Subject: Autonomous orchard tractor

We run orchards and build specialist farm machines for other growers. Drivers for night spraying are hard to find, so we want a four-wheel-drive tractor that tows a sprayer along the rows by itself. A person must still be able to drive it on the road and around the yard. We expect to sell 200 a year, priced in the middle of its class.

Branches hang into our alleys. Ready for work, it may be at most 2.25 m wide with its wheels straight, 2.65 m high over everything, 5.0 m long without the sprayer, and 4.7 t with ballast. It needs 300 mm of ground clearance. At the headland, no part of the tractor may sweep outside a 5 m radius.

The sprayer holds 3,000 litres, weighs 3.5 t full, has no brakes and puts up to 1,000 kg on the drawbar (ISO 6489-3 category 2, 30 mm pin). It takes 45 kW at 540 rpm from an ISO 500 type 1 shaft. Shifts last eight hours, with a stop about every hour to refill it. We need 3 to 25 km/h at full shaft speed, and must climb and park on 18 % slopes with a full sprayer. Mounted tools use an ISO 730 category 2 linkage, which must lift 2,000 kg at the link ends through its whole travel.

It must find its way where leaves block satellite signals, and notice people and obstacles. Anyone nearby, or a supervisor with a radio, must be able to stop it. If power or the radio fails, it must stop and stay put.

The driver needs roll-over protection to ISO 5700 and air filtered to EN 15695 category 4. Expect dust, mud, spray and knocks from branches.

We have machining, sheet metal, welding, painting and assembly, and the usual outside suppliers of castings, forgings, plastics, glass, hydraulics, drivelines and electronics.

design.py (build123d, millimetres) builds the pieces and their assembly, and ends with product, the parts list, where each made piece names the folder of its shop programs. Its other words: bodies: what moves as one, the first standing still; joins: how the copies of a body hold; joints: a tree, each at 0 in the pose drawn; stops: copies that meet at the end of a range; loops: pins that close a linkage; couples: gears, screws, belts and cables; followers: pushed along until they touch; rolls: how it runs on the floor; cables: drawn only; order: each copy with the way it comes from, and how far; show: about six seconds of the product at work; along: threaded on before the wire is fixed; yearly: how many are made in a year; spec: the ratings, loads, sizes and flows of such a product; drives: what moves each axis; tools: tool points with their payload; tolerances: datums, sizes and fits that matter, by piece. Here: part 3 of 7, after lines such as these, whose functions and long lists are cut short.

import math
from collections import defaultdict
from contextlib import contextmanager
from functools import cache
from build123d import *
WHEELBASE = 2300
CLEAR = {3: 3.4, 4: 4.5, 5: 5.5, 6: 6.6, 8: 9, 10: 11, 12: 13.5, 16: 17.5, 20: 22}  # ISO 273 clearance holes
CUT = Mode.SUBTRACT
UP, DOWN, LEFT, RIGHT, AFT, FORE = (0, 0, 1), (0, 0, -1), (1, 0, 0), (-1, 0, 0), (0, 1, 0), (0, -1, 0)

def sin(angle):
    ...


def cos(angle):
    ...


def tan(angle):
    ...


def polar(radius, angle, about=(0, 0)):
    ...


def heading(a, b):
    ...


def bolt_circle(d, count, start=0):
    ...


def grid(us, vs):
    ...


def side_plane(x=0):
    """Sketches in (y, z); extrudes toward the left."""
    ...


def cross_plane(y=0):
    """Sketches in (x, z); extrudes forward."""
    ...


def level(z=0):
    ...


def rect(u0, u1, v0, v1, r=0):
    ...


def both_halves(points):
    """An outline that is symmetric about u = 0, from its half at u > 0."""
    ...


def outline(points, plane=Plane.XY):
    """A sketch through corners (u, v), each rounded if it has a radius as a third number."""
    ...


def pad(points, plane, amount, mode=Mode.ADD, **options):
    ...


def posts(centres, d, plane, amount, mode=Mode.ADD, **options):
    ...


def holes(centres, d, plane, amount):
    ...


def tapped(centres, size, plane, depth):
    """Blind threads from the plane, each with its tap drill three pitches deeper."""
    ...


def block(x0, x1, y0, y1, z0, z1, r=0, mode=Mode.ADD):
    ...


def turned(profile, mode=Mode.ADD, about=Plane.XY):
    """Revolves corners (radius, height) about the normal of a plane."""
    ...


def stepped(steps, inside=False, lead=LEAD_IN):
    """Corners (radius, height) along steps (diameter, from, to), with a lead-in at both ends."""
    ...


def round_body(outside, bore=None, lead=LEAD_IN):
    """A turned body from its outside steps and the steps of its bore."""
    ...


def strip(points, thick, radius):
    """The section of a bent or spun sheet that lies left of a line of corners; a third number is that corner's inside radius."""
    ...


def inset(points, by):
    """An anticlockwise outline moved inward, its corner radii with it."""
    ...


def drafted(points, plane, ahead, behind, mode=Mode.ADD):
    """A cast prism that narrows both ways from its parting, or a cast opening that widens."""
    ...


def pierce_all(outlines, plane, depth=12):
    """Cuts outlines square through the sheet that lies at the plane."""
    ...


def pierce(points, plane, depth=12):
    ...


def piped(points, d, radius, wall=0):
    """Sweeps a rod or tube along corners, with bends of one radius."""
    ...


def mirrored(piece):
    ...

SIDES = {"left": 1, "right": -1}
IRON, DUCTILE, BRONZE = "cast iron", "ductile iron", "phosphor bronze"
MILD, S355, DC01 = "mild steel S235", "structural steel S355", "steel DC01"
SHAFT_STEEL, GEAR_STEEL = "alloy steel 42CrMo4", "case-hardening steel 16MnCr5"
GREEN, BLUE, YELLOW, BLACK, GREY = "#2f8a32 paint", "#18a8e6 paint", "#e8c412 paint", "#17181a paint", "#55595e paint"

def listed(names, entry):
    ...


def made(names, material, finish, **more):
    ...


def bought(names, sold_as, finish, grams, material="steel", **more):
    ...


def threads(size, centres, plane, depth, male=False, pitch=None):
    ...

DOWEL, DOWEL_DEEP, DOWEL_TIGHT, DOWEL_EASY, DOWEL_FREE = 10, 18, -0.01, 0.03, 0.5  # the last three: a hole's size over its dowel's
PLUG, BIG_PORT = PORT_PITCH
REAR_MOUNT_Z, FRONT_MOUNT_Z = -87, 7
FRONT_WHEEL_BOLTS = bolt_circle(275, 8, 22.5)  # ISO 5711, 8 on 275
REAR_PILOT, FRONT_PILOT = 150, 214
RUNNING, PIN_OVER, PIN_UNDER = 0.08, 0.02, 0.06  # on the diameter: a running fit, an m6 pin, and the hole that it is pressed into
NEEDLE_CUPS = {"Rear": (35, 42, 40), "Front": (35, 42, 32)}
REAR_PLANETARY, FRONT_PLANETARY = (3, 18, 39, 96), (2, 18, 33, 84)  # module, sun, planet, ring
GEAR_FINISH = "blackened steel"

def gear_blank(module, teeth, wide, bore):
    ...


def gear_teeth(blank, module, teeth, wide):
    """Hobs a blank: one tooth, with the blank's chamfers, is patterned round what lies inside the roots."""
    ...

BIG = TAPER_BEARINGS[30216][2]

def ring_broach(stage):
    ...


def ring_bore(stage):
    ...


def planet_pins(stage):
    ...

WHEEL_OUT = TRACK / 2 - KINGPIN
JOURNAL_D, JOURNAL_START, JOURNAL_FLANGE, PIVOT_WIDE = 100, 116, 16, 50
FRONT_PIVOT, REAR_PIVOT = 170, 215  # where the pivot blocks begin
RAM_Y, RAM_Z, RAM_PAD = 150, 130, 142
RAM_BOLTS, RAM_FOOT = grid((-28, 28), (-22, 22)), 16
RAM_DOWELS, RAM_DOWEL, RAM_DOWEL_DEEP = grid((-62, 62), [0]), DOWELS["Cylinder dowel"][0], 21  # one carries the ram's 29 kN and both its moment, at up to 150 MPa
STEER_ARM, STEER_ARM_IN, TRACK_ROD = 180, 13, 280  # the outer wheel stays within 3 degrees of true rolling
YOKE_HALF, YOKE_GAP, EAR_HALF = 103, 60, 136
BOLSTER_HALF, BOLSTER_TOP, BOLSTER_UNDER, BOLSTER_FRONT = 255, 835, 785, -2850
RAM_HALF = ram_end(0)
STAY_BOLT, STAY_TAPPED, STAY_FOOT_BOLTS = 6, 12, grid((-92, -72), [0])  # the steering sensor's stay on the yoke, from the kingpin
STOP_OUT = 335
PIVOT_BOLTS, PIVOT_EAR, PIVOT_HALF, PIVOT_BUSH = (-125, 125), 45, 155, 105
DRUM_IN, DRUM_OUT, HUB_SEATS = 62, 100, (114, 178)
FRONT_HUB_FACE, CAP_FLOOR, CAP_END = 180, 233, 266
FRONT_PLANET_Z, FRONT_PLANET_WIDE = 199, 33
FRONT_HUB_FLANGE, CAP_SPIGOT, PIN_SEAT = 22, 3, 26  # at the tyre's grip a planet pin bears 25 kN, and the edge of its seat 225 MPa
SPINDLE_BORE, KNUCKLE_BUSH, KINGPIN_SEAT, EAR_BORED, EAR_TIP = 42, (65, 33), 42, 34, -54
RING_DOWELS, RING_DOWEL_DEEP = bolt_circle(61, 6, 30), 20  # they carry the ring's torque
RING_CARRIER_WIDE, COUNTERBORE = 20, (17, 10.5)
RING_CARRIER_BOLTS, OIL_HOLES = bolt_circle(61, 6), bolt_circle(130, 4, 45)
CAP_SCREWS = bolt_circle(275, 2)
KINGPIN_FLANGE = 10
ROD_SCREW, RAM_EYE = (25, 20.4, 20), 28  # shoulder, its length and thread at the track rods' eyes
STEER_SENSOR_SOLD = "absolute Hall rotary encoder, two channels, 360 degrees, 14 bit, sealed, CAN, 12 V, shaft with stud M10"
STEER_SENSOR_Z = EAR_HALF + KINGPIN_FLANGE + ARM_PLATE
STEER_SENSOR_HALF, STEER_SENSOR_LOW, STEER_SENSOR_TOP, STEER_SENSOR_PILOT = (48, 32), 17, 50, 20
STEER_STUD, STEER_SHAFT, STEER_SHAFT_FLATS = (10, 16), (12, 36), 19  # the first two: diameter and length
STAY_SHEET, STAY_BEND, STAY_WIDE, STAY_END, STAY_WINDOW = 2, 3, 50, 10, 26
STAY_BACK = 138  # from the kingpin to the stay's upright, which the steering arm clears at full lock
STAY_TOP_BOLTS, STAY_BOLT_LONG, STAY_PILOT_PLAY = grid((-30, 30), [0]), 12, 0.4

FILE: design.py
@bought("Steering sensor shaft", STEER_SENSOR_SOLD, "blackened steel", 70, "stainless steel 304", threads=threads(STEER_STUD[0], [(0, 0)], level(), -STEER_STUD[1], True))
def make_steering_sensor_shaft():
    """It carries the magnet and the case, and goes in with thread locker. It may end at any angle: straight ahead is taught once, and the sensor stores it."""
    with BuildPart() as stud:
        round_body([(STEER_STUD[0], -STEER_STUD[1], 0), (STEER_SHAFT[0], 0, STEER_SHAFT[1])], lead=0.5)
        pad(bolt_circle(STEER_SHAFT_FLATS / cos(30), 6), level(), STEER_SENSOR_LOW - 1)
    return stud.part


@made("Steering sensor stay", MILD, BLACK)
def make_steering_sensor_stay():
    """It keeps the sensor's case from turning, and is thin so that the case can follow its shaft. A driver reaches the foot's bolts through its window."""
    top, foot = STEER_SENSOR_TOP + STAY_SHEET, YOKE_HALF - STEER_SENSOR_Z
    (inner, _), (outer, _) = STAY_FOOT_BOLTS
    line = [(STAY_TOP_BOLTS[-1][0] + STAY_END, top), (-STAY_BACK, top), (-STAY_BACK, foot), (outer + STAY_END, foot)]
    half = STAY_WINDOW / 2
    with BuildPart() as stay:
        pad(strip(line, STAY_SHEET, STAY_BEND), cross_plane(), STAY_WIDE / 2, both=True)
        holes(STAY_FOOT_BOLTS, CLEAR[STAY_BOLT], level(foot), STAY_SHEET)
        holes(STAY_TOP_BOLTS, CLEAR[STAY_BOLT], level(top), -STAY_SHEET)
        holes([(0, 0)], STEER_SENSOR_PILOT + STAY_PILOT_PLAY, level(top), -STAY_SHEET)
        pierce(rect(inner - half, outer + half, -half, half, half), level(top))
    return stay.part


RAM_BARREL, RAM_PORT, EYE_THICK, EYE_BUSH = 145, 120, 20, 28
RAM_SHOULDER, RAM_WEB, RAM_PISTON = RAM_HALF - 25, 16, 28  # the web carries the cranked eye
RAM_SOLD = "double-rod steering cylinder 65/36 x 238, foot mounted, 180 bar"
ROD_Z = EAR_HALF + KINGPIN_FLANGE - EYE_THICK - 0.2  # underside of the track rods


@bought("Steering cylinder", RAM_SOLD, BLACK, 9500)
def make_steering_cylinder():
    with BuildPart() as barrel:
        posts([(RAM_Y, RAM_Z)], 78, side_plane(), RAM_BARREL, both=True)
        block(-82, 82, -42, RAM_Y, RAM_PAD, RAM_PAD + RAM_FOOT, 10)
        posts(grid((-RAM_PORT, RAM_PORT), [RAM_Z]), 24, cross_plane(RAM_Y), -52)
        holes([(RAM_Y, RAM_Z)], 36, side_plane(-RAM_BARREL), 2 * RAM_BARREL)
        holes([(RAM_Y, RAM_Z)], 65, side_plane(12 - RAM_BARREL), 2 * RAM_BARREL - 24)
        holes(RAM_BOLTS, CLEAR[16], level(RAM_PAD), RAM_FOOT)
        holes(RAM_DOWELS[:1], RAM_DOWEL + DOWEL_EASY, level(RAM_PAD), RAM_FOOT)
        with BuildSketch(level(RAM_PAD)), Locations(RAM_DOWELS[1]):
            SlotCenterToCenter(2 * DOWEL_FREE, RAM_DOWEL + DOWEL_EASY)
        extrude(amount=RAM_FOOT, mode=CUT)
    return barrel.part


@bought("Steering ram", RAM_SOLD, "chrome", 6200, threads=threads(ROD_SCREW[2], grid((-RAM_HALF, RAM_HALF), [0]), level(ROD_Z + EYE_THICK + 0.2 - RAM_Z), RAM_EYE))
def make_steering_ram():
    seat_z = ROD_Z + EYE_THICK + 0.2 - RAM_Z
    with BuildPart() as ram:
        posts([(0, 0)], 36 - RUNNING, side_plane(), RAM_SHOULDER, both=True)
        posts([(0, 0)], 65 - RUNNING, side_plane(), RAM_PISTON / 2, both=True)
        for s in SIDES.values():
            back, front, tip = (s * x for x in (RAM_SHOULDER - RAM_WEB, RAM_SHOULDER, RAM_HALF + 20))
            pad([(back, -10), (front, -10), (front, seat_z), (tip, seat_z), (tip, seat_z + RAM_EYE), (back, seat_z + RAM_EYE)], cross_plane(), 19, both=True)
        holes(grid((-RAM_HALF, RAM_HALF), [0]), ROD_SCREW[2], level(seat_z), RAM_EYE)
    return ram.part


@made("Track rod", S355, BLACK)
def make_track_rod():
    with BuildPart() as rod:
        half = [(-24, 24, 23), (26, 24, 30), (50, 14, 30), (TRACK_ROD - 50, 14, 30), (TRACK_ROD - 26, 24, 30), (TRACK_ROD + 24, 24, 23)]
        pad(half + [(x, -y, r) for x, y, r in half[::-1]], level(), EYE_THICK)
        holes([(0, 0), (TRACK_ROD, 0)], EYE_BUSH, level(), EYE_THICK)
    return rod.part


@made("Front hub", DUCTILE, GREEN)
def make_front_hub():
    start, face = DRUM_OUT + 2, FRONT_HUB_FACE
    bore = [(140, start, HUB_SEATS[0] + BIG), (126, HUB_SEATS[0] + BIG, HUB_SEATS[1] - BIG), (140, HUB_SEATS[1] - BIG, face - 4), (206, face - 4, face)]
    with BuildPart() as hub:
        turned([(108, start), (112, face - FRONT_HUB_FLANGE), (155, face - FRONT_HUB_FLANGE), (155, face), *stepped(bore, True)[::-1]])
        holes(FRONT_WHEEL_BOLTS, 16, level(face), -FRONT_HUB_FLANGE)
        holes(CAP_SCREWS, CLEAR[8], level(face), -FRONT_HUB_FLANGE)
    return hub.part


@made("Ring carrier", SHAFT_STEEL, GEAR_FINISH)
def make_ring_carrier():
    module, teeth = FRONT_PLANETARY[0], FRONT_PLANETARY[3]
    with BuildPart() as carrier:
        gear_blank(module, teeth, RING_CARRIER_WIDE, SPINDLE_BORE)
        holes(RING_CARRIER_BOLTS, CLEAR[10], level(), RING_CARRIER_WIDE)
        holes(RING_DOWELS, DOWEL + DOWEL_EASY, level(), RING_CARRIER_WIDE)
        holes(OIL_HOLES, CLEAR[6], level(), RING_CARRIER_WIDE)
        holes(RING_CARRIER_BOLTS, COUNTERBORE[0], level(RING_CARRIER_WIDE), -COUNTERBORE[1])
        gear_teeth(carrier.part, module, teeth, RING_CARRIER_WIDE)
    return carrier.part


FRONT_RING_WIDE = CAP_FLOOR - FRONT_HUB_FACE + 3.4


@made("Front ring gear", SHAFT_STEEL, GEAR_FINISH)
def make_front_ring_gear():
    with BuildPart() as ring:
        round_body([(192, 0, FRONT_RING_WIDE)], [(ring_bore(FRONT_PLANETARY), 0, FRONT_RING_WIDE)])
        pad(ring_broach(FRONT_PLANETARY), level(), FRONT_RING_WIDE, CUT)
    return ring.part


@made("Front planet", GEAR_STEEL, GEAR_FINISH)
def make_front_planet():
    with BuildPart() as planet:
        gear_blank(FRONT_PLANETARY[0], FRONT_PLANETARY[2], FRONT_PLANET_WIDE, NEEDLE_CUPS["Front"][1])
        gear_teeth(planet.part, FRONT_PLANETARY[0], FRONT_PLANETARY[2], FRONT_PLANET_WIDE)
    return planet.part


@bought("Front planet pin", "hardened ground pin ISO 8734 35 x 60", "ground steel", 450)
def make_front_planet_pin():
    with BuildPart() as pin:
        round_body([(NEEDLE_CUPS["Front"][0] + PIN_OVER, 0, 60)])
    return pin.part


OIL_PLUG_AT = polar(76, 60)


@made("Hub cap", DUCTILE, YELLOW)
def make_hub_cap():
    face, mount = FRONT_HUB_FACE, WHEEL_OUT + FRONT_MOUNT_Z
    with BuildPart() as cap:
        turned([(0, CAP_FLOOR), (98, CAP_FLOOR), (98, face - CAP_SPIGOT), (102.4, face - CAP_SPIGOT), (102.9, face - 2.5), (102.9, face), (155, face), (155, mount), (FRONT_PILOT / 2, mount), (FRONT_PILOT / 2, CAP_END - 6), (FRONT_PILOT / 2 - 6, CAP_END), (0, CAP_END)])
        holes(FRONT_WHEEL_BOLTS, CLEAR[16], level(face), mount - face)
        holes(CAP_SCREWS, 8, level(face), mount - face)
        holes(planet_pins(FRONT_PLANETARY), NEEDLE_CUPS["Front"][0] - PIN_UNDER, level(CAP_FLOOR), PIN_SEAT)
        holes([OIL_PLUG_AT], PLUG, level(CAP_FLOOR), CAP_END - CAP_FLOOR)
    return cap.part


# ---------------------------------------------------------------- Bolster, in the tractor's frame

BOLSTER_REAR, BOLSTER_NECK, BOLSTER_BLOCK, BOLSTER_LOW, BOLSTER_WALL, BOLSTER_DECK = -2025, 215, -2585, 685, 40, 28
GUARD_FOOT_BOLTS = grid((-2715, -2635), [742])
# The front wheels' load and pull bend the neck by 8 kNm: 45 MPa in its solid section, and 27 kN on an outer bolt.
ENGINE_FEET = grid((-186, 186), (-2200, -2105, -2052))
PIVOT_HOLES = grid(PIVOT_BOLTS, (-WHEELBASE - FRONT_PIVOT - PIVOT_WIDE / 2, -WHEELBASE + REAR_PIVOT + PIVOT_WIDE / 2))
RADIATOR_BOLTS, BATTERY_BOLTS, BUFFERS = grid((-150, 150), [-2535]), grid((-182, 182), [-2660]), grid((-110, 110), [-2795])

@cache
def bolster_casting():
    top = level(BOLSTER_TOP)
    with BuildPart() as bolster:
        drafted(both_halves([(BOLSTER_NECK, -2620), (BOLSTER_NECK, -2365, 25), (STOP_OUT + 10, -2335, 20), (STOP_OUT + 10, -2265, 20), (BOLSTER_NECK, -2235, 25), (BOLSTER_NECK, BOLSTER_REAR, 25)]), top, 0, BOLSTER_TOP - BOLSTER_UNDER)
        pad([(BOLSTER_FRONT, BOLSTER_TOP), (BOLSTER_FRONT, BOLSTER_LOW), (BOLSTER_BLOCK - 8, BOLSTER_LOW, 12), (BOLSTER_BLOCK, BOLSTER_TOP)], side_plane(), BOLSTER_HALF, both=True)
        drafted(rect(BOLSTER_WALL - BOLSTER_HALF, BOLSTER_HALF - BOLSTER_WALL, BOLSTER_FRONT + BOLSTER_WALL, BOLSTER_BLOCK - 22, 12), top.offset(-BOLSTER_DECK), 0, 130, CUT)
    return bolster.part


@made("Bolster", DUCTILE, GREEN)
def make_bolster():
    with BuildPart() as bolster:
        add(bolster_casting())
        for centres, d in ((ENGINE_FEET, CLEAR[20]), (PIVOT_HOLES, 20)):
            holes(centres, d, level(BOLSTER_UNDER), BOLSTER_TOP - BOLSTER_UNDER)
        tapped(RADIATOR_BOLTS + BATTERY_BOLTS + BUFFERS, 10, level(BOLSTER_TOP), -20)
        holes(BRACKET_BOLTS, 20, cross_plane(BOLSTER_FRONT), -BOLSTER_WALL)
        for s in SIDES.values():
            holes(GUARD_FOOT_BOLTS, 20, side_plane(s * BOLSTER_HALF), -s * BOLSTER_WALL)
    return bolster.part


# ---------------------------------------------------------------- Cab and fenders, in the tractor's frame

CAB_HALF, CAB_FRONT, CAB_REAR = 608, -1210, 110
FLOOR_Z, DECK_Z, HEEL_Y, TUNNEL_HALF = 830, 1090, -270, 262  # undersides of footwell and deck
WAIST_Z, EAVE_Z, ROOF_Z = 1670, 2190, 2238
SIDE_LEAN, FRONT_LEAN = 24, 19
PANEL, PANEL_BEND = 3, 4
SEAM = 0.12  # gap at a weld or a bond
FLOOR_SHEET, BRACKET_SHEET = 5, 4
POST, POST_WALL, POST_ROUND = 50, 6, 8
DOOR_OUT = 7  # the door lies on its seal, outside the wall
DOOR_HINGE = (CAB_HALF + 12, CAB_FRONT + 24)
DOOR_HINGES_Z = (960, 1560)
GLASS, GASKET_WIDE, GLASS_LAP = 6.4, 20, 12
SLOPE_HIGH = (EAVE_Z - WAIST_Z) / cos(SIDE_LEAN)
SCREEN_HIGH = (EAVE_Z - WAIST_Z) / cos(FRONT_LEAN)
EAVE_HALF = CAB_HALF - (EAVE_Z - WAIST_Z) * tan(SIDE_LEAN)
EAVE_FRONT = CAB_FRONT + (EAVE_Z - WAIST_Z) * tan(FRONT_LEAN)
SCREEN_PLANE = Plane((0, CAB_FRONT, WAIST_Z), LEFT, (0, -cos(FRONT_LEAN), sin(FRONT_LEAN)))
BACK_PLANE = Plane((0, CAB_REAR, 0), RIGHT, AFT)
CAB_MOUNTS = {"rear": grid((-560, 560), [25]), "front": grid((-430, 430), [-800])}
MOUNT_HIGH, POST_FOOT = {"rear": 14, "front": 19}, 12
SEAT_BOLTS = grid((-150, 150), (-470, -330))
FIREWALL_HOLES = [(-120, 1150), (-60, 1150), (60, 1150), (120, 1150), (-180, 1150), (-50, 1330), (2, 1330)]
GROMMET_D = 40
GUARD_ROOF_BOLTS = grid((286, 312), [2213])
AERIALS = [(-305, 35), (-200, -810), (305, 35)]
GNSS_AT = (0, -350)


def side_slope(out=0):
    """The leaning part of the left wall: y, and the way up the slope from the waist."""
    return Plane((CAB_HALF, 0, WAIST_Z), AFT, (cos(SIDE_LEAN), 0, sin(SIDE_LEAN))).offset(out)


# Windows: the outer edge of the gasket, and the face that it lies on.
WINDOWS = {
    "Windscreen": (both_halves([(185, 112, 60), (265, 22, 60), (572, 22, 75), (362, 505, 55)]), SCREEN_PLANE),
    "Side window": ([(-1135, 40, 150), (-70, 40, 55), (-70, 535, 55), (-975, 535, 55)], side_slope(DOOR_OUT)),
    "Door light": ([(-1110, 1030, 50), (-925, 1030, 50), (-625, 1640, 45), (-1110, 1640, 50)], side_plane(CAB_HALF + DOOR_OUT)),
    "Toe window": (rect(296, 586, 1100, 1645, 80), cross_plane(CAB_FRONT)),
    "Rear window": (both_halves([(520, 1690, 60), (325, 2125, 60)]), BACK_PLANE),
}


def window_opening(name):
    edge, plane = WINDOWS[name]
    pierce(inset(edge, GASKET_WIDE + GLASS_LAP), plane)


@made([f"{name} gasket" for name in WINDOWS], "rubber EPDM", "black rubber")
def make_gasket(name):
    with BuildPart() as gasket:
        pad(WINDOWS[name][0], level(), 8)
        pierce(inset(WINDOWS[name][0], GASKET_WIDE), level())
    return gasket.part


@listed([f"{name} glass" for name in WINDOWS], lambda name: {"bought": f"{name.lower()}, laminated 6.4, tinted, cut to size", "finish": "#39465a glass", "material": "glass"})
def make_glass(name):
    with BuildPart() as glass:
        pad(inset(WINDOWS[name][0], GASKET_WIDE + 0.3), level(), GLASS)
    return glass.part


def wall_sheet(out, low, high, y0, y1, thick=PANEL, bend=PANEL_BEND):
    """A left wall or door blank, folded at the waist."""
    knee = (CAB_HALF + out, WAIST_Z + out * tan(SIDE_LEAN / 2))
    top = side_slope(out).from_local_coords((0, high))
    pad(strip([(knee[0], low), knee, (top.X, top.Z)], thick, bend), cross_plane(y1), y1 - y0)


def door_edge(inward):
    """The door's outline below and above the waist."""
    front, rear, low = CAB_FRONT + 40 + inward, -20 - inward, FLOOR_Z + 45 + inward
    below = [(front, low, 20), (-860 - inward, low, 20), (-860 - inward, 1040), (-570 - inward, 1605 + inward), (rear, 1605 + inward), (rear, WAIST_Z + 8), (front, WAIST_Z + 8)]
    top = SLOPE_HIGH - 12 - inward
    return below, [(front, -8), (rear, -8), (rear, top, 20), (front + (top - 12) * cos(SIDE_LEAN) * tan(FRONT_LEAN), top, 20), (front, 12)]


FENDER_OUT, FENDER_TOP, FENDER_FRONT, FENDER_ARC = 960, 1582, -795, 740
FENDER_LINE = [(330, 1470), (330, FENDER_TOP, 80), (FENDER_FRONT, FENDER_TOP, FENDER_ARC - PANEL), (FENDER_FRONT, 820)]
FENDER_CENTRE = (FENDER_FRONT + FENDER_ARC, FENDER_TOP - FENDER_ARC)
FENDER_STAYS = (96, 130, 164)  # degrees round the arc
FENDER_BOLTS = [polar(FENDER_ARC - 28.35, a, FENDER_CENTRE) for a in FENDER_STAYS]


PLUG_WELDS = range(50, 500, 85)  # slots up the slope, through which the wall is welded to its pillars


@made("Left cab wall", MILD, GREEN)
def make_left_cab_wall():
    front = CAB_FRONT + PANEL + 1
    with BuildPart() as wall:
        wall_sheet(0, FLOOR_Z, SLOPE_HIGH, front, CAB_REAR - PANEL - SEAM)
        pierce([(front + 2, 2), (front + (SLOPE_HIGH + 8) * cos(SIDE_LEAN) * tan(FRONT_LEAN), SLOPE_HIGH + 4), (front - 10, SLOPE_HIGH + 4), (front - 10, 2)], side_slope())
        pierce(rect(HEEL_Y + PANEL, 300, 700, DECK_Z, 10), side_plane(CAB_HALF))
        for edge, plane in zip(door_edge(22), (side_plane(CAB_HALF), side_slope())):
            pierce(edge, plane)
        slots = [(y, up) for up in PLUG_WELDS for y in (CAB_FRONT + 28 + up * cos(SIDE_LEAN) * tan(FRONT_LEAN), CAB_REAR - 28)]
        pierce_all([rect(y - 10, y + 10, up - 3, up + 3, 2) for y, up in slots], side_slope())
        holes(FENDER_BOLTS, CLEAR[10], side_plane(CAB_HALF), -PANEL)
        holes([AMBER_AT], CLEAR[12], side_plane(CAB_HALF), -PANEL)
    return wall.part


@made("Right cab wall", MILD, GREEN)
def make_right_cab_wall():
    return mirrored(make_left_cab_wall())


def door_shape(inward):
    with BuildPart() as shape:
        for edge, plane in zip(door_edge(inward), (side_plane(CAB_HALF + DOOR_OUT), side_slope(DOOR_OUT))):
            pad(edge, plane, 12, both=True)
    return shape.part


LATCH_AT, LATCH_BOLTS, LATCH_HOLE = (-925, 975), grid([0], (-28, 28)), 25


@made("Left door", MILD, GREEN)
def make_left_door():
    with BuildPart() as door:
        wall_sheet(DOOR_OUT, FLOOR_Z, SLOPE_HIGH, CAB_FRONT, CAB_REAR)
        add(door_shape(0), mode=Mode.INTERSECT)
        holes([LATCH_AT], LATCH_HOLE, side_plane(CAB_HALF), DOOR_OUT)
        holes([(LATCH_AT[0], LATCH_AT[1] + z) for _, z in LATCH_BOLTS], CLEAR[6], side_plane(CAB_HALF), DOOR_OUT)
        window_opening("Side window")
        window_opening("Door light")
    return door.part


@made("Right door", MILD, GREEN)
def make_right_door():
    return mirrored(make_left_door())


WIPER_AT, WIPER_SWEEP = (-250, -26), 65  # in the windscreen's plane, to which the spindle stands square
WIPER_BOSS, WIPER_BOSS_LONG = 32, 30
SCREEN_GUARD_Z, SCREEN_GUARD_BOLTS = 1755, grid((-110, 110), [68])


@made("Cab front", MILD, GREEN)
def make_cab_front():
    with BuildPart() as front:
        pad(strip([(EAVE_FRONT, EAVE_Z), (CAB_FRONT, WAIST_Z), (CAB_FRONT, FLOOR_Z)], PANEL, PANEL_BEND), side_plane(), CAB_HALF, both=True)
        for s in SIDES.values():
            pierce([(s * CAB_HALF, 3), (s * EAVE_HALF, SCREEN_HIGH + 1), (s * (CAB_HALF + 5), SCREEN_HIGH + 1)], SCREEN_PLANE)
            pierce([(s * x, z, r) for x, z, r in inset(WINDOWS["Toe window"][0], GASKET_WIDE + GLASS_LAP)], cross_plane(CAB_FRONT))
        pierce(rect(-TUNNEL_HALF, TUNNEL_HALF, 700, DECK_Z, 10), cross_plane(CAB_FRONT))
        window_opening("Windscreen")
        holes(FIREWALL_HOLES, GROMMET_D, cross_plane(CAB_FRONT), -PANEL)
        holes(VALVE_BOLTS, CLEAR[8], cross_plane(CAB_FRONT), -PANEL)
        x, z, r = WIPER_AT[0], WAIST_Z + WIPER_AT[1] / cos(FRONT_LEAN) - PANEL / 2 * tan(FRONT_LEAN), WIPER_BOSS / 2 + SEAM
        pierce(rect(x - r, x + r, z - r - 1.5, z + r + 1.5, r - 1), cross_plane(CAB_FRONT))
        holes(SCREEN_GUARD_BOLTS, CLEAR[6], SCREEN_PLANE, -PANEL)
    return front.part


BLOWER_BOLTS = grid((-270, 270), (1440, 1580))
INTAKE = rect(-220, 220, 1440, 1580, 20)
COUPLER_BOLTS, BACK_LEADS = grid((-110, 110), [1260]), grid((-170, -205), [1300])
OUTSIDE_STOPS, SWITCH_HOLE = grid((-500, 500), [1400]), 22.4
RECEIVER_BOLTS, REAR_CAMERA_AT = grid((-440, -360), [1500]), (0, 1652)


@made("Cab back", MILD, GREEN)
def make_cab_back():
    with BuildPart() as back:
        pad(both_halves([(CAB_HALF, DECK_Z), (CAB_HALF, WAIST_Z), (EAVE_HALF, EAVE_Z)]), BACK_PLANE, -PANEL)
        window_opening("Rear window")
        holes(BLOWER_BOLTS + COUPLER_BOLTS, CLEAR[8], BACK_PLANE, -PANEL)
        pierce(INTAKE, BACK_PLANE)
        for centres, d in ((BACK_LEADS, CLEAR[10]), (OUTSIDE_STOPS, SWITCH_HOLE), (RECEIVER_BOLTS, CLEAR[6]), ([REAR_CAMERA_AT], CLEAR[12])):
            holes(centres, d, BACK_PLANE, -PANEL)
    return back.part


LAMP_LEADS = grid((-255, 255), [2213])
ROOF_IN, ROOF_LOW = 8, EAVE_Z + SEAM
ROOF_SIDES = [Plane((s * EAVE_HALF, (EAVE_FRONT + CAB_REAR) / 2, ROOF_LOW), (0, s, 0), (s * (ROOF_Z - ROOF_LOW), 0, ROOF_IN)) for s in SIDES.values()]
RIVET, ROOF_RIVETS, DRIP_RAIL = 5, grid(range(-500, 501, 200), [16]), 2


@made("Roof", MILD, "#27523c paint")
def make_roof():  # the seam weld fills its four corners
    low, top_half = ROOF_LOW, EAVE_HALF - ROOF_IN
    with BuildPart() as roof:
        pad(strip(both_halves([(EAVE_HALF, low), (top_half, ROOF_Z)]), PANEL, PANEL_BEND), cross_plane(CAB_REAR - 9), CAB_REAR - EAVE_FRONT - 18)
        pad(strip([(CAB_REAR, low), (CAB_REAR, ROOF_Z), (EAVE_FRONT, ROOF_Z), (EAVE_FRONT, low)], PANEL, PANEL_BEND), side_plane(), top_half - 9, both=True)
        holes(AERIALS + [GNSS_AT], CLEAR[12], level(ROOF_Z), -PANEL)
        holes(both_halves(GUARD_ROOF_BOLTS) + LAMP_LEADS, CLEAR[10], cross_plane(EAVE_FRONT), -PANEL)
        for side in ROOF_SIDES:
            holes(ROOF_RIVETS, RIVET + 0.2, side, -PANEL)
    return roof.part


@made("Drip rail", MILD, "#27523c paint")
def make_drip_rail():
    with BuildPart() as rail:
        block(-555, 555, 1, 30, 0, DRIP_RAIL, 3)
        holes(ROOF_RIVETS, RIVET + 0.2, level(), DRIP_RAIL)
    return rail.part


@listed("Rivet", lambda name: {"bought": f"RIVET {RIVET}x{DRIP_RAIL + PANEL}", "finish": "#27523c paint"})
def make_rivet():
    grip = DRIP_RAIL + PANEL
    with BuildPart() as rivet:
        turned([(0, 3), (4.35, 3, 2.9), (4.35, 0), (RIVET / 2, 0), (RIVET / 2, -grip), (4.35, -grip), (4.35, -grip - 3, 2.9), (0, -grip - 3)])
    return rivet.part


FLOOR_HALF = CAB_HALF - PANEL - SEAM
PEDAL_PIVOT, ACTUATOR_ANCHOR = (-1010, 900), (-660, 1010)  # on the tunnel's right wall
SILL_BOLTS = grid([FLOOR_HALF - POST / 2], (-1050, -680, -340))
BRAKE_VALVE_BOLTS = grid((-45, 45), [0])
FUSE_BOLTS, FLOOR_LEAD = grid((-110, 110), [-1030]), (140, -580)


@made("Cab floor", MILD, BLACK)
def make_cab_floor():
    with BuildPart() as floor:
        pad(strip(both_halves([(-FLOOR_HALF, FLOOR_Z), (-TUNNEL_HALF, FLOOR_Z), (-TUNNEL_HALF, DECK_Z)]), FLOOR_SHEET, 6), cross_plane(HEEL_Y - SEAM), HEEL_Y - CAB_FRONT - PANEL - 2 * SEAM)
        holes(CAB_MOUNTS["front"], CLEAR[16], level(FLOOR_Z), 5)
        holes(both_halves(SILL_BOLTS), CLEAR[12], level(FLOOR_Z), 5)
        for centres, d in ((SEAT_BOLTS, CLEAR[10]), (FUSE_BOLTS, CLEAR[6]), ([FLOOR_LEAD], 26)):
            holes(centres, d, level(DECK_Z), 5)
        holes([(PEDAL_PIVOT[0] + y, PEDAL_PIVOT[1]) for y, _ in BRAKE_VALVE_BOLTS], CLEAR[8], side_plane(-TUNNEL_HALF), -5)
        holes([PEDAL_PIVOT], 40, side_plane(-TUNNEL_HALF), -5)  # the brake valve's ports
    return floor.part


KIT_AT = (385, -100)  # middle of the computer box on the deck
KIT_FEET = grid((-105, 105), (-135, 135))
CONSOLE_BOLTS = grid([-380], (-200, 20))


@made("Cab deck", MILD, BLACK)
def make_cab_deck():
    with BuildPart() as deck:
        pad(strip([(HEEL_Y + 5, FLOOR_Z), (HEEL_Y + 5, DECK_Z), (CAB_REAR - PANEL - SEAM, DECK_Z)], FLOOR_SHEET, 6), side_plane(), FLOOR_HALF, both=True)
        pierce(rect(-TUNNEL_HALF, TUNNEL_HALF, 700, DECK_Z - 35, 10), cross_plane(HEEL_Y))
        holes(CAB_MOUNTS["rear"], CLEAR[16], level(DECK_Z), 5)
        holes([(KIT_AT[0] + x, KIT_AT[1] + y) for x, y in KIT_FEET] + CONSOLE_BOLTS, CLEAR[6], level(DECK_Z), 5)
    return deck.part


def frame_members():
    """Each tube of the left half of the frame, and the two headers: its ends, the way a flat faces, and the normal of its saw cuts."""
    gap = PANEL + SEAM + POST / 2
    x, front, rear = CAB_HALF - gap, CAB_FRONT + gap, CAB_REAR - gap
    knee, eave = WAIST_Z - 1, EAVE_Z - 4
    leaning = lambda z: CAB_HALF - gap / cos(SIDE_LEAN) - (z - WAIST_Z) * tan(SIDE_LEAN)
    raked = lambda z: CAB_FRONT + gap + (z - WAIST_Z) * tan(FRONT_LEAN) + 6
    wall, rail_z, header_z = side_slope().z_dir, eave - 34, eave - 26
    header, brow = (leaning(z) - POST / 2 / cos(SIDE_LEAN) - SEAM for z in (header_z, rail_z))
    rake = wall.cross(Vector(leaning(eave) - leaning(knee), raked(eave) - raked(knee), eave - knee)).normalized()
    other_wall = Vector(-wall.X, 0, wall.Z)
    return {
        "Front post": ((x, front, FLOOR_Z + 5), (x, front, knee - SEAM), LEFT, UP, UP),
        "Rear post": ((x, rear, DECK_Z + FLOOR_SHEET + POST_FOOT), (x, rear, knee - SEAM), LEFT, UP, UP),
        "Sill": ((x, front + POST / 2, FLOOR_Z + 5 + POST / 2), (x, HEEL_Y - SEAM, FLOOR_Z + 5 + POST / 2), LEFT, AFT, AFT),
        "Screen pillar": ((leaning(knee), raked(knee), knee), (leaning(eave), raked(eave), eave), wall, UP, UP),
        "Rear pillar": ((leaning(knee), rear, knee), (leaning(eave), rear, eave), wall, UP, UP),
        "Roof rail": ((leaning(rail_z), raked(rail_z) + POST / 2 / abs(rake.Y) + SEAM, rail_z), (leaning(rail_z), rear - POST / 2 - SEAM, rail_z), wall, rake, AFT),
        "Header": ((-header, rear, header_z), (header, rear, header_z), AFT, other_wall, wall),
        "Front header": ((-brow, raked(rail_z), rail_z), (brow, raked(rail_z), rail_z), SCREEN_PLANE.z_dir, other_wall, wall),
    }


# The roll-over frame is two welded hoops tied by the roof rails; the front and back sheets tie their knees. Its pillars yield at 85 kN sideways.
FRAME = frame_members()


@made(list(FRAME), S355, GREEN)
def make_frame_tube(name):
    start, end, flat, *cuts = map(Vector, FRAME[name])
    own, long = Plane(start, flat, end - start), (end - start).length
    with BuildPart() as tube:
        with BuildSketch(level(-POST)):
            RectangleRounded(POST, POST, POST_ROUND)
            RectangleRounded(POST - 2 * POST_WALL, POST - 2 * POST_WALL, POST_ROUND - POST_WALL, mode=CUT)
        extrude(amount=long + 2 * POST)
        for z, normal, keep in zip((0, long), cuts, (Keep.TOP, Keep.BOTTOM)):
            normal = own.to_local_coords(start + normal)
            split(bisect_by=Plane((0, 0, z), z_dir=normal * math.copysign(1, normal.Z)), keep=keep)
        if name == "Sill":
            holes([(0, y - start.Y) for _, y in SILL_BOLTS], CLEAR[12], cross_plane(POST), 2 * POST)
    return tube.part


@made("Post foot", S355, GREEN)
def make_post_foot():
    with BuildPart() as foot:
        block(532, FLOOR_HALF, -10, CAB_REAR - PANEL - SEAM, 0, POST_FOOT, 5)
        holes(CAB_MOUNTS["rear"][1:], CLEAR[16], level(), POST_FOOT)
    return foot.part


HANDED_TUBES = ("Screen pillar", "Roof rail")


@made([f"Right {name.lower()}" for name in HANDED_TUBES], S355, GREEN)
def make_right_frame_tube(name):
    return mirrored(make_frame_tube(name))


@made("Left fender", MILD, BLUE)
def make_left_fender():
    with BuildPart() as fender:
        pad(strip(FENDER_LINE, PANEL, PANEL_BEND), side_plane(CAB_HALF + 0.5), FENDER_OUT - CAB_HALF - 0.5)
        pad([(FENDER_OUT - 80, 819), (FENDER_OUT + 1, 819), (FENDER_OUT + 1, 1110)], cross_plane(-600), 300, CUT)
    return fender.part


@made("Right fender", MILD, BLUE)
def make_right_fender():
    return mirrored(make_left_fender())


@made("Fender stay", MILD, BLUE)
def make_fender_stay():
    with BuildPart() as stay:
        pad(strip([(250, 25), (0, 25), (0, -13)], BRACKET_SHEET, 5), cross_plane(), 20, both=True)
        holes([(0, 0)], CLEAR[10], side_plane(), 4)
    return stay.part


COWL_HALF, COWL_TOP, COWL_FRONT = 245, 1625, -1385
HOOD_HINGE = (-1355, 1500)


@made("Cowl", MILD, GREEN)
def make_cowl():
    with BuildPart() as cowl:
        pad(strip(both_halves([(COWL_HALF, DECK_Z + 20), (COWL_HALF, COWL_TOP, 70)]), PANEL, PANEL_BEND), cross_plane(CAB_FRONT - SEAM), CAB_FRONT - COWL_FRONT)
        holes([HOOD_HINGE], 12.5, side_plane(-COWL_HALF), 2 * COWL_HALF)
    return cowl.part


@made("Screen guard", MILD, GREY)
def make_screen_guard():
    lip, face = SCREEN_PLANE.offset(PANEL), CAB_FRONT - 5
    knee = (SCREEN_GUARD_Z - lip.origin.Z) / cos(FRONT_LEAN)
    with BuildPart() as guard:
        pad(strip([*[tuple(lip.from_local_coords((0, up)))[1:] for up in (56, knee)], (face, SCREEN_GUARD_Z), (face, 1790)][::-1], PANEL, PANEL_BEND), side_plane(), 150, both=True)
        pad(rect(-312, 312, 1778, 1868, 40), cross_plane(face), -PANEL)
        holes(SCREEN_GUARD_BOLTS, CLEAR[6], SCREEN_PLANE, PANEL)
    return guard.part


@made("Sun visor", MILD, GREY)
def make_sun_visor():
    with BuildPart() as visor:
        pad(strip([(EAVE_FRONT - SEAM, ROOF_Z - 7), (EAVE_FRONT - 110, ROOF_Z - 7), (EAVE_FRONT - 110, EAVE_Z - 6)], PANEL, PANEL_BEND), side_plane(), 266, both=True)
    return visor.part


DOOR_HINGE_SOLD = "weld-on lift-off hinge 20 x 120 with 90 degree stop"


@bought("Hinge pin half", DOOR_HINGE_SOLD + ", pin half", GREEN, 170)
def make_hinge_pin_half():
    with BuildPart() as half:
        block(-11.95, 11.95, -16, -8.1, -58, 30)  # stops the door
        holes([(0, 0)], 22.6, level(), 30)
        round_body([(23, -60, 0), (11.9, 0, 35)], lead=2)
    return half.part


@bought("Hinge socket half", DOOR_HINGE_SOLD + ", socket half", GREEN, 150)
def make_hinge_socket_half():
    with BuildPart() as half:
        round_body([(22, 0, 60)], lead=2)
        block(-8, 8, 0, 15.9, 4, 56)
        holes([(0, 0)], 12, level(), 38)
    return half.part


LATCH_SOLD = "quarter-turn door latch with friction brake, inside lever and flush key socket"


@bought("Latch case", LATCH_SOLD, BLACK, 140, threads=threads(6, LATCH_BOLTS, level(), DOOR_OUT))
def make_latch_case():
    with BuildPart() as case:
        block(-20, 20, -38, 38, 0, DOOR_OUT, 10)
        Hole(7)
        holes(LATCH_BOLTS, 6, level(), DOOR_OUT)
    return case.part


@bought("Latch lever", LATCH_SOLD, "zinc steel", 280)
def make_latch_lever():
    with BuildPart() as lever:
        round_body([(LATCH_HOLE - 1, -PANEL, -0.05), (14 - RUNNING, -0.05, DOOR_OUT + 0.05), (24, DOOR_OUT + 0.05, 44)], lead=0.5)
        pad([(-10, DOOR_OUT + 3), (-3, DOOR_OUT + 0.05), (3, DOOR_OUT + 0.05), (10, DOOR_OUT + 3), (10, DOOR_OUT + 8), (-10, DOOR_OUT + 8)], side_plane(), 62)  # the cam's ramps draw the door onto its seal
        block(-100, 0, -8, 8, 32, 42, 4)
        block(-4, 4, -4, 4, -PANEL, 5, mode=CUT)
    return lever.part


SEAL_FOAM = 6  # the shut door squeezes it to 4


@bought("Left door seal", "self-adhesive EPDM foam strip 16 x 6, cut to length, left", "black rubber", 70, "foam")
def make_left_door_seal():
    with BuildPart() as seal:
        wall_sheet(SEAL_FOAM, FLOOR_Z, SLOPE_HIGH, CAB_FRONT, CAB_REAR, SEAL_FOAM, PANEL + PANEL_BEND)
        add(door_shape(3), mode=Mode.INTERSECT)
        add(door_shape(19), mode=CUT)
    return seal.part


@bought("Right door seal", "self-adhesive EPDM foam strip 16 x 6, cut to length, right", "black rubber", 70, "foam")
def make_right_door_seal():
    return mirrored(make_left_door_seal())


LAMP_AT, LAMP_STIRRUP = (321, -1150, 2110), 74.5


@bought("Work lamp", "LED work lamp 12 V 48 W, 16 diodes, with stirrup", "#d9dde2 plastic", 650, "aluminium", threads=threads(8, [(0, 0)], level(LAMP_STIRRUP), -14))
def make_work_lamp():
    with BuildPart() as lamp:
        pad(rect(-52, 52, -54, 54, 14), cross_plane(20), 45)
        pad(rect(-45, 45, -47, 47, 9), cross_plane(-25), -3, CUT)
        posts(grid(range(-33, 34, 22), range(-33, 34, 22)), 19, cross_plane(-22).offset(-6), 6, CUT)
        for x in range(-36, 37, 18):
            block(x - 2, x + 2, 20, 36, -42, 42)
        block(-18, 18, -12, 12, 54, LAMP_STIRRUP)
        holes([(0, 0)], 8, level(LAMP_STIRRUP), -14)
    return lamp.part


AMBER_AT = (25, 1638)


@bought("Amber lamp", "amber warning lamp 12 V 21 W, stud M12", "#e8720c plastic", 380, "PC", threads=threads(12, [(0, 0)], level(), -20, True))
def make_amber_lamp():
    with BuildPart() as lamp:
        block(-30, 30, -43, 43, 0, 135)
        fillet(lamp.edges().filter_by_position(Axis.Z, 1, 200), 14)
        posts([(0, 0)], 12, level(), -20)
    return lamp.part


WIPER_SOLD = "wiper motor with worm gear and crank, 12 V 30 W, 65 degrees, self-parking"
WIPER_HUB = (19, 33)


WIPER_BORE = 16.5


@made("Wiper boss", MILD, GREEN)
def make_wiper_boss():
    with BuildPart() as boss:
        posts([(0, 0)], WIPER_BOSS, level(), -WIPER_BOSS_LONG)
        Hole(WIPER_BORE / 2)
    return boss.part


@bought("Wiper motor", WIPER_SOLD, BLACK, 1150, threads=threads(16, [(0, 0)], level(-2), 20, True))
def make_wiper_motor():
    with BuildPart() as motor:
        block(-25, 110, -25, 45, -WIPER_BOSS_LONG - 60, -WIPER_BOSS_LONG, 15)
        round_body([(16, -WIPER_BOSS_LONG, 18)], lead=0.5)
        holes([(0, 0)], 10 + RUNNING, level(-50), 70)
        holes([(0, 0)], 22, level(-60), 10)
    return motor.part


@bought("Wiper spindle", WIPER_SOLD, "steel", 70)
def make_wiper_spindle():
    with BuildPart() as spindle:
        round_body([(20, -59.9, -50.1), (10, -50.1, WIPER_HUB[1] - 2)], lead=0.5)
        for s in SIDES.values():
            block(4 * s, 6 * s, -5, 5, *WIPER_HUB, mode=CUT)
    return spindle.part


@bought("Wiper arm", "sprung wiper arm 400 with 420 blade", BLACK, 380)
def make_wiper_arm():
    elbow, middle = (-162, 201), (-135, 301)
    with BuildPart() as arm:
        round_body([(30, *WIPER_HUB)])
        piped([(-6, 7, 26), (*elbow, 25), (*middle, 20)], 12, 30)
        pad(rect(-7, 7, -210, 210), Plane((*middle, GLASS + 0.05), (cos(30), -sin(30), 0), UP), 14)
        with BuildSketch(level(WIPER_HUB[0])):
            Circle(4.99)
            Rectangle(8, 10, mode=Mode.INTERSECT)
        extrude(amount=12.5, mode=CUT)
    return arm.part


# ---------------------------------------------------------------- Hood: z = 0 is the seam under its top, y = 0 its rear edge

HOOD_SLOPE, HOOD_OPEN = 9, 50
HOOD = Pos(0, -1400, 1600) * Rot(HOOD_SLOPE, 0, 0)
HOOD_WALL, HOOD_HALF, HOOD_LONG, NOSE_RADIUS = 5, 282, 1582, 540
# Distance forward, half width at the seam, half width and height at the shoulder crease, height of the ridge.
HOOD_ROWS = [(-40, 285, 212, 92, 112), (300, 287, 220, 120, 149), (640, 288, 222, 121, 160), (980, 287, 222, 100, 149), (1320, 273, 218, 60, 109), (1660, 246, 205, 12, 43)]
HOOD_FRAME, RIDGE_HALF, RIDGE_HIGH, CREASE_ROUND = 3, 24, 9, 22
GRILLE_SHEET, GRILLE_LOW = 1.5, -518
GRILLE_PLAN = [(-280, -1040), (-248, -1512, 40), (0, -1574, 60), (248, -1512, 40), (280, -1040)]
CHIN_TOP, CHIN_LOW, CHIN_START, CHIN_SHEET = -445, -522, 1300, 5
HOOD_RAIL = 20
FIN_PEAK, FIN_FOOT, FIN_ROUND = (0, -1070, 149), [(0, -1030), (-42, -1070), (0, -1240), (42, -1070)], 10  # the fin on the ridge: a rounded skin over a pyramid


def hood_section(forward, half, shoulder, crease, ridge, wall):
    """A section of the top: two bellied flanks, and two arcs that meet in the ridge."""
    with BuildSketch(cross_plane(-forward)) as section:
        with BuildLine():
            for s in SIDES.values():
                foot = (s * (half + 4), -30)
                RadiusArc(foot, (s * shoulder, crease), -s * 1.9 * math.dist(foot, (s * shoulder, crease)))
                RadiusArc((s * shoulder, crease), (s * RIDGE_HALF, ridge - RIDGE_HIGH), -s * 1400)
                Line((s * RIDGE_HALF, ridge - RIDGE_HIGH), (0, ridge))
                Line(foot, (s * (half + 6), -80))
            Line((-half - 6, -80), (half + 6, -80))
        make_face()
        fillet([v for v in section.vertices() if round(abs(v.X)) in (0, RIDGE_HALF, shoulder)], CREASE_ROUND)
        if wall:
            offset(amount=-wall, kind=Kind.INTERSECTION)
    return section.sketch


@cache
def hood_form(wall):
    """The hood top as a full body: its outside, or with the wall its inside."""
    nose = strip([(NOSE_RADIUS + 10, -90), (NOSE_RADIUS - 2, 36, 45), (NOSE_RADIUS - 260, 170)], HOOD_WALL, 0)
    edge = nose[:2:-1] if wall else nose[:3]
    with BuildPart() as form:
        loft([hood_section(*row, wall) for row in HOOD_ROWS])
        centre = (0, NOSE_RADIUS - HOOD_LONG, 0)
        cutter = outline([*edge, (NOSE_RADIUS + 200, 170), (NOSE_RADIUS + 200, -90)], Plane(centre, RIGHT, AFT))
        revolve(cutter, Axis(centre, UP), 180, mode=CUT)
        skin = form.faces().filter_by(GeomType.BSPLINE)
        fillet([edge for edge in (form.faces() - skin).edges() if edge in skin.edges() and edge.center().Y < centre[1] and edge.center().Z > -75], CREASE_ROUND - wall)
        fin = Solid.make_loft([outline(FIN_FOOT, level(FIN_PEAK[2] - 70)).outer_wire(), Vertex(FIN_PEAK)], True)
        add(fin.offset_3d([], FIN_ROUND - wall, kind=Kind.ARC))
    return form.part


@made("Hood top", "ASA", "#2bb4ec plastic")
def make_hood_top():
    with BuildPart() as top:
        add(hood_form(0))
        add(hood_form(HOOD_WALL), mode=CUT)
        block(-400, 400, -1700, 0, 0, 200, mode=Mode.INTERSECT)
    return top.part


# The side panel is drawn flat: x forward from the rear edge, y up from the seam, z outward.
HOOD_SIDE = [(0, -HOOD_FRAME - 0.5), (22, -165, 10), (190, -165, 30), (232, -374, 30), (560, -362, 220), (780, -475, 300), (975, -582, 120), (CHIN_START, CHIN_LOW), (CHIN_START, CHIN_TOP), (1262, CHIN_TOP, 30), (1160, -283, 500), (1078, -HOOD_FRAME - 0.5)]
VENT_WIDE, SIDE_SHEET = 52, 1.5
VENTS = [((545, -40), (580, -168)), ((588, -196), (628, -325)), ((648, -40), (690, -172)), ((700, -200), (790, -412))]  # top and bottom of each rear edge
SCOOPS = [[(170, -52), (535, -48), (568, -165), (270, -160)], [(290, -212), (580, -218), (610, -320), (335, -305)]]
SIDE_BELLY = [(-60, 7), (400, 15), (860, 17), (1360, 2)]  # distance forward and height of the swelling


def vent_outline(top, bottom):
    return [(*bottom, 8), (bottom[0] + VENT_WIDE, bottom[1], 8), (top[0] + VENT_WIDE, top[1], 8), (*top, 8)]


@cache
def hood_side_form(wall):
    """A side panel as a full body, its inside or with the wall its outside: a flat top margin, a swelling, and two scoops that lead to the vents."""
    with BuildPart() as form:
        for x, belly in SIDE_BELLY:
            with BuildSketch(side_plane(x)):
                with BuildLine():
                    swelling = ThreePointArc((-22, wall - 1), (-296, wall + belly), (-570, wall - 1))
                    Polyline(swelling @ 1, (-570, -10), (-22, -10), swelling @ 0)
                make_face()
        loft()
        for scoop in SCOOPS:
            floor = [(x, y, 12) for x, y in scoop[::-1]]
            loft([outline(inset(floor, by + 0.3 * wall), level(wall + z)) for by, z in ((4, 1), (-22, 19))], ruled=True, mode=CUT)
        block(-60, 1360, -640, 40, -20, wall)
    return form.part


@made("Right hood side", DC01, BLUE)
def make_right_hood_side():
    with BuildPart() as side:
        add(hood_side_form(SIDE_SHEET))
        pad(HOOD_SIDE, level(-5), 40, Mode.INTERSECT)
        add(hood_side_form(0), mode=CUT)
        pierce_all([vent_outline(*vent) for vent in VENTS], level(), 40)
    return side.part


@made("Left hood side", DC01, BLUE)
def make_left_hood_side():
    return mirrored(make_right_hood_side())


def grille_flat(k, s):
    """The plane of a flat of the grille (0 the cheek, 1 the face) on one side, from its forward corner; u runs rearward or outward times s."""
    a, b = (Vector(-s * p[0], p[1]) for p in (GRILLE_PLAN[k + 1], GRILLE_PLAN[k]))
    along = (b - a).normalized() * s
    return Plane(a, along, along.cross(Vector(UP)))


HEADLAMP = [(58, -128, 14), (220, -122, 10), (220, -18, 10), (28, -18, 10)]
CORNER_LAMP = [(36, -118, 8), (150, -85, 80), (235, -18, 6), (36, -18, 8)]
GRILLE_SLOTS = (72, 114, 156, 198)


@made("Grille", DC01, "#26282c paint")
def make_grille():
    with BuildPart() as grille:
        pad(strip(GRILLE_PLAN, GRILLE_SHEET, 0), level(GRILLE_LOW), -GRILLE_LOW - HOOD_FRAME)
        for s in SIDES.values():
            face = [inset(HEADLAMP, 7)] + [rect(u - 13, u + 13, *ends, 6) for u in GRILLE_SLOTS for ends in ((-438, -290), (-275, -145))]
            cheek = [inset(CORNER_LAMP, 4)]
            for row in range(5):
                cheek += [rect(u, u + 7, -180 - 65 * row, -128 - 65 * row) for u in range(45, 375 - 32 * row, 22)]
            for k, cuts in enumerate((cheek, face)):
                pierce_all([[(s * p[0], *p[1:]) for p in cut] for cut in cuts], grille_flat(k, s), 4)
    return grille.part


def lamp_unit(edge, lap, deep, bowls):
    with BuildPart() as lamp:
        pad(edge, level(), 7)
        pad(inset(edge, lap + 0.5), level(), -deep)
        for centre, d in bowls:
            posts([centre], d, Plane((0, 0, 7), LEFT, DOWN), 5, CUT, taper=60)
    return lamp.part


HEADLAMP_SOLD = "headlamp 12 V 55 W"


@bought("Left headlamp", HEADLAMP_SOLD + ", left", "chrome", 700, "PC")
def make_left_headlamp():
    return lamp_unit(HEADLAMP, 7, 45, [((96, 70), 72), ((176, 70), 72)])


@bought("Right headlamp", HEADLAMP_SOLD + ", right", "chrome", 700, "PC")
def make_right_headlamp():
    return mirrored(make_left_headlamp())


@bought("Left corner lamp", "corner lamp 12 V 21 W, left", "#c9b98a plastic", 260, "PC")
def make_left_corner_lamp():
    return lamp_unit(CORNER_LAMP, 4, 12, [((85, 58), 56)])


@bought("Right corner lamp", "corner lamp 12 V 21 W, right", "#c9b98a plastic", 260, "PC")
def make_right_corner_lamp():
    return mirrored(make_left_corner_lamp())


@made("Chin", "ABS", BLUE)
def make_chin():
    corner = (GRILLE_PLAN[3][0] + 4, GRILLE_PLAN[3][1] + 1, 44)
    with BuildPart() as chin:
        pad(strip([(HOOD_HALF, -CHIN_START - 1), corner, (*GRILLE_PLAN[2][:2], 58), (-corner[0], *corner[1:]), (-HOOD_HALF, -CHIN_START - 1)], CHIN_SHEET, 0), level(CHIN_LOW), CHIN_TOP - CHIN_LOW)
    return chin.part


BADGE_Z = -215


@bought("Badge", "self-adhesive nose emblem 90 x 84, plain", "#3f9c2c plastic", 90, "ABS")
def make_badge():
    with BuildPart() as badge:
        pad(rect(-45, 45, BADGE_Z - 42, BADGE_Z + 42, 24), cross_plane(-1555), 30)
        fillet(badge.edges().group_by(Axis.Y)[0], 6)
        pad([p[:2] for p in GRILLE_PLAN[1:4]], level(), GRILLE_LOW, CUT)
    return badge.part


@made("Hood frame", MILD, BLACK)
def make_hood_frame():
    edge = both_halves([(287, 0, 2), (289, -700, 2000), (286, -1060, 1500), (250, -1522, 20), (130, -1572, 300)])[::-1]
    with BuildPart() as frame:
        pad(edge, level(), -HOOD_FRAME)
        pierce(rect(-COWL_HALF - 0.3, COWL_HALF + 0.3, -75, 40, 4), level())
        pierce(rect(-240, 240, -640, -125, 30), level())
        pierce(both_halves([(245, -690, 30), (245, -1060, 30), (210, -1490, 30)]), level())
    return frame.part


@made("Hood rail", MILD, BLACK)
def make_hood_rail():
    with BuildPart() as rail:
        pad([(0, 0), (HOOD_RAIL, 0), (HOOD_RAIL, HOOD_FRAME), (HOOD_FRAME, HOOD_FRAME), (HOOD_FRAME, HOOD_RAIL), (0, HOOD_RAIL)], level(), 1000)
    return rail.part


HINGE_IN_HOOD = tuple((HOOD.inverse() * Pos(0, *HOOD_HINGE)).position)[1:]


@made("Hood hinge arm", MILD, BLACK)
def make_hood_hinge_arm():
    y, z = HINGE_IN_HOOD
    with BuildPart() as arm:
        pad([(-85, -HOOD_FRAME), (-60, z - 22, 20), (y + 22, z - 22, 20), (y + 22, z + 22, 20), (-5, z + 40, 10), (-5, -HOOD_FRAME)], side_plane(), 6)
        holes([(y, z)], 16.2, side_plane(), 6)
    return arm.part


HOOP_AT, HOOP_BELLY = SIDE_BELLY[2]
HOOP_LEAD = (-230, -30)


@made("Hood hoop", MILD, BLACK)
def make_hood_hoop():  # backs the side panels against branches
    radius = (274**2 + (HOOP_BELLY + 1) ** 2) / (2 * HOOP_BELLY + 2) - SEAM
    centre = (HOOD_HALF + HOOP_BELLY - SEAM - radius, -296)
    top, foot = polar(radius, 6, centre), polar(radius, -5.5, centre)
    with BuildPart() as hoop:
        pad(both_halves([(260, -HOOD_FRAME), (260, -28, 3), (280, -40, 3), top, (*polar(radius / cos(5.75), 0.25, centre), radius), foot, (250, foot[1], 8), (250, -57, 25)]), cross_plane(-HOOP_AT), -FLOOR_SHEET)
        holes([HOOP_LEAD], 26, cross_plane(-HOOP_AT), -FLOOR_SHEET)
    return hoop.part


STRUT_SOLD = "lockable gas spring 10/28, stroke 230, 385 to 615 long, 600 N, its brake holds 3000 N, eyes for 10 pins"
STRUT_FOOT, STRUT_IN_HOOD = (-1500, 1150), (-300, -45)
STRUT_BRACKET, STRUT_LUG = 10, 8
STRUT_X = COWL_HALF + STRUT_BRACKET + 10.2


@bought("Strut tube", STRUT_SOLD, BLACK, 390)
def make_strut_tube():
    with BuildPart() as tube:
        block(-9, 24, -9, 9, -5, 5, 8)
        posts([(0, 0)], 28, side_plane(22), 316)
        holes([(0, 0)], 10.1, side_plane(28), 310)
        holes([(0, 0)], 22.1, side_plane(28), 290)
        Hole(5.05)
    return tube.part


@bought("Strut rod", STRUT_SOLD, "zinc steel", 310)
def make_strut_rod():  # with its release lever
    with BuildPart() as rod:
        block(-40, 9, -11, 11, -10, 10, 6)
        posts([(0, 0)], 10, side_plane(-30), -267)
        posts([(0, 0)], 22, side_plane(-297), -26)
        block(-16, -12, -70, 0, -4, 4)
        Hole(5.05)
    return rod.part


@made("Strut lug", MILD, BLACK)
def make_strut_lug():
    y, z = STRUT_IN_HOOD
    with BuildPart() as lug:
        pad([(y - 90, -2 * HOOD_FRAME), (y - 14, z - 13, 12), (y + 13, z - 13, 12), (y + 20, -2 * HOOD_FRAME)], side_plane(), STRUT_LUG)
        holes([STRUT_IN_HOOD], 8, side_plane(), STRUT_LUG)
    return lug.part


@made("Strut bracket", MILD, GREEN)
def make_strut_bracket():
    y, z = STRUT_FOOT
    with BuildPart() as bracket:
        pad([(y - 16, z - 16, 14), (COWL_FRONT + 60, z - 32, 6), (COWL_FRONT + 60, z + 50, 6), (y - 16, z + 16, 14)], side_plane(COWL_HALF), STRUT_BRACKET)
        holes([STRUT_FOOT], 8, side_plane(COWL_HALF), STRUT_BRACKET)
    return bracket.part


BUFFER_HIGH = 28
HOOD_REST_Z = (HOOD.inverse() * Pos(0, BUFFERS[0][1] - 19, BOLSTER_TOP + BUFFER_HIGH)).position.Z


@made("Hood rest", MILD, BLACK)
def make_hood_rest():
    with BuildPart() as rest:
        rake = heading(GRILLE_PLAN[2], GRILLE_PLAN[3])
        nose = GRILLE_PLAN[2][1] + (GRILLE_SHEET + SEAM) / cos(rake)
        pad([(0, nose, 70), *both_halves([(150, nose + 150 * tan(rake)), (150, -1450, 10)])], level(), 4)
    return rest.part


# ---------------------------------------------------------------- Limb guard

GUARD_D, GUARD_WALL, GUARD_BEND = 45, 4, 100
FOOT_PLATE = 10

GUARD_LINE = [(362, EAVE_FRONT - 6, 2213), (362, -1345, 2213), (380, -3180, 1462), (380, -3262, 1262), (292, -2775, 812)]
CROSSBAR_AT = (-3221, 1362)


@made("Left guard rail", MILD, BLACK)
def make_left_guard_rail():
    with BuildPart() as rail:
        piped(GUARD_LINE, GUARD_D, GUARD_BEND, GUARD_WALL)
    return rail.part


@made("Right guard rail", MILD, BLACK)
def make_right_guard_rail():
    return mirrored(make_left_guard_rail())


CROSSBAR_D, CROSSBAR_WALL, CROSSBAR_HALF, NOTCH_D = 40, 3, GUARD_LINE[2][0] - 14, GUARD_D + 0.25


@made("Guard crossbar", MILD, BLACK)
def make_guard_crossbar():
    with BuildPart() as bar:
        posts([(0, 0)], CROSSBAR_D, side_plane(), CROSSBAR_HALF, both=True)
        posts([(0, 0)], CROSSBAR_D - 2 * CROSSBAR_WALL, side_plane(), CROSSBAR_HALF, CUT, both=True)
        posts(both_halves([(GUARD_LINE[2][0], 0)]), NOTCH_D, level(), CROSSBAR_D, CUT, both=True)
    return bar.part


@made("Guard foot", MILD, BLACK)
def make_guard_foot():
    with BuildPart() as foot:
        pad(rect(-2835, -2590, 695, 832, 15), side_plane(), FOOT_PLATE)
        holes(GUARD_FOOT_BOLTS, CLEAR[20], side_plane(), FOOT_PLATE)
    return foot.part


@made("Guard shoe", MILD, BLACK)
def make_guard_shoe():
    with BuildPart() as shoe:
        block(-25.85, 25.85, -26, 26, 0, FOOT_PLATE, 3)
        Hole(5)  # vents the tube
    return shoe.part


@made("Guard roof plate", MILD, BLACK)
def make_guard_roof_plate():
    with BuildPart() as plate:
        block(-92, 28, -22.8, 22.8, 0, 6, 6)
        holes([(x - GUARD_LINE[0][0], 0) for x, _ in GUARD_ROOF_BOLTS], CLEAR[10], level(), 6)
    return plate.part


@made("Lamp tab", MILD, BLACK)
def make_lamp_tab():
    with BuildPart() as tab:
        block(-18, 55, -20, 20, 0, 6, 6)
        Hole(CLEAR[8] / 2)
    return tab.part


# ---------------------------------------------------------------- Front weights and sensor head

WEIGHTS, WEIGHT_THICK, WEIGHT_TOP = 6, 38, 962
BRACKET_FRONT, BRACKET_LOW, BRACKET_RIB, BRACKET_PARTING = -3088, 686, 850, -3060
WEIGHT_BOLTS = [(-3210, 915), (-3210, 802)]
WEIGHT_EDGE = [(-2988, WEIGHT_TOP, 20), (-3424, WEIGHT_TOP, 50), (-3424, 672, 40), (-3168, 532, 40), (-2988, 532, 20)]
WEIGHT_HOOK = [(-2970, BRACKET_LOW + 1.5), (BRACKET_PARTING, BRACKET_LOW - 0.2), (BRACKET_FRONT - 1, BRACKET_LOW - 0.2), (BRACKET_FRONT - 1, BRACKET_RIB), (-3038.8, BRACKET_RIB), (-3038.8, 833), (-2970, 833)]
PACK_HALF = WEIGHTS * WEIGHT_THICK / 2


@cache
def weight_casting():
    with BuildPart() as weight:
        pad(WEIGHT_EDGE, side_plane(), WEIGHT_THICK / 2, taper=4)
        fillet(weight.edges().group_by(Axis.X)[-1], 10)
        mirror(about=Plane.YZ)
        drafted(WEIGHT_HOOK, side_plane(), WEIGHT_THICK, WEIGHT_THICK, CUT)
    return weight.part


@made("Front weight", IRON, "#1f9a2e paint")
def make_front_weight():
    with BuildPart() as weight:
        add(weight_casting())
        holes(WEIGHT_BOLTS, CLEAR[16], side_plane(-WEIGHT_THICK), 2 * WEIGHT_THICK)
    return weight.part


BRACKET_BOLTS = grid((-165, 165), (730, 786))
BRACKET_POCKET_Y, BRACKET_TOP = -2893, 831
BRACKET_SEAT_Y, BRACKET_SPOT_FACE = -2890, 40  # the bolts' heads bear on spot faces in the pockets' floors
BRACKET_POCKETS = [rect(x0, x1, 705, 809, 12) for x0, x1 in ((-212, -118), (-95, 95), (118, 212))]
PACK_STOPS = grid((-PACK_HALF - 14.2, PACK_HALF + 14.2), [-3015])


@cache
def weight_bracket_casting():
    parting = cross_plane(BRACKET_PARTING)
    with BuildPart() as bracket:
        drafted(rect(-235, 235, BRACKET_LOW, BRACKET_TOP, 14), parting, BRACKET_PARTING - BRACKET_FRONT, BOLSTER_FRONT - BRACKET_PARTING)
        drafted(rect(-150, 150, 800, BRACKET_RIB, 8), parting, BRACKET_PARTING - BRACKET_FRONT - 1, 21)
        for pocket in BRACKET_POCKETS:
            drafted(pocket, cross_plane(BRACKET_POCKET_Y), BRACKET_POCKET_Y - BRACKET_FRONT, 0, CUT)
    return bracket.part
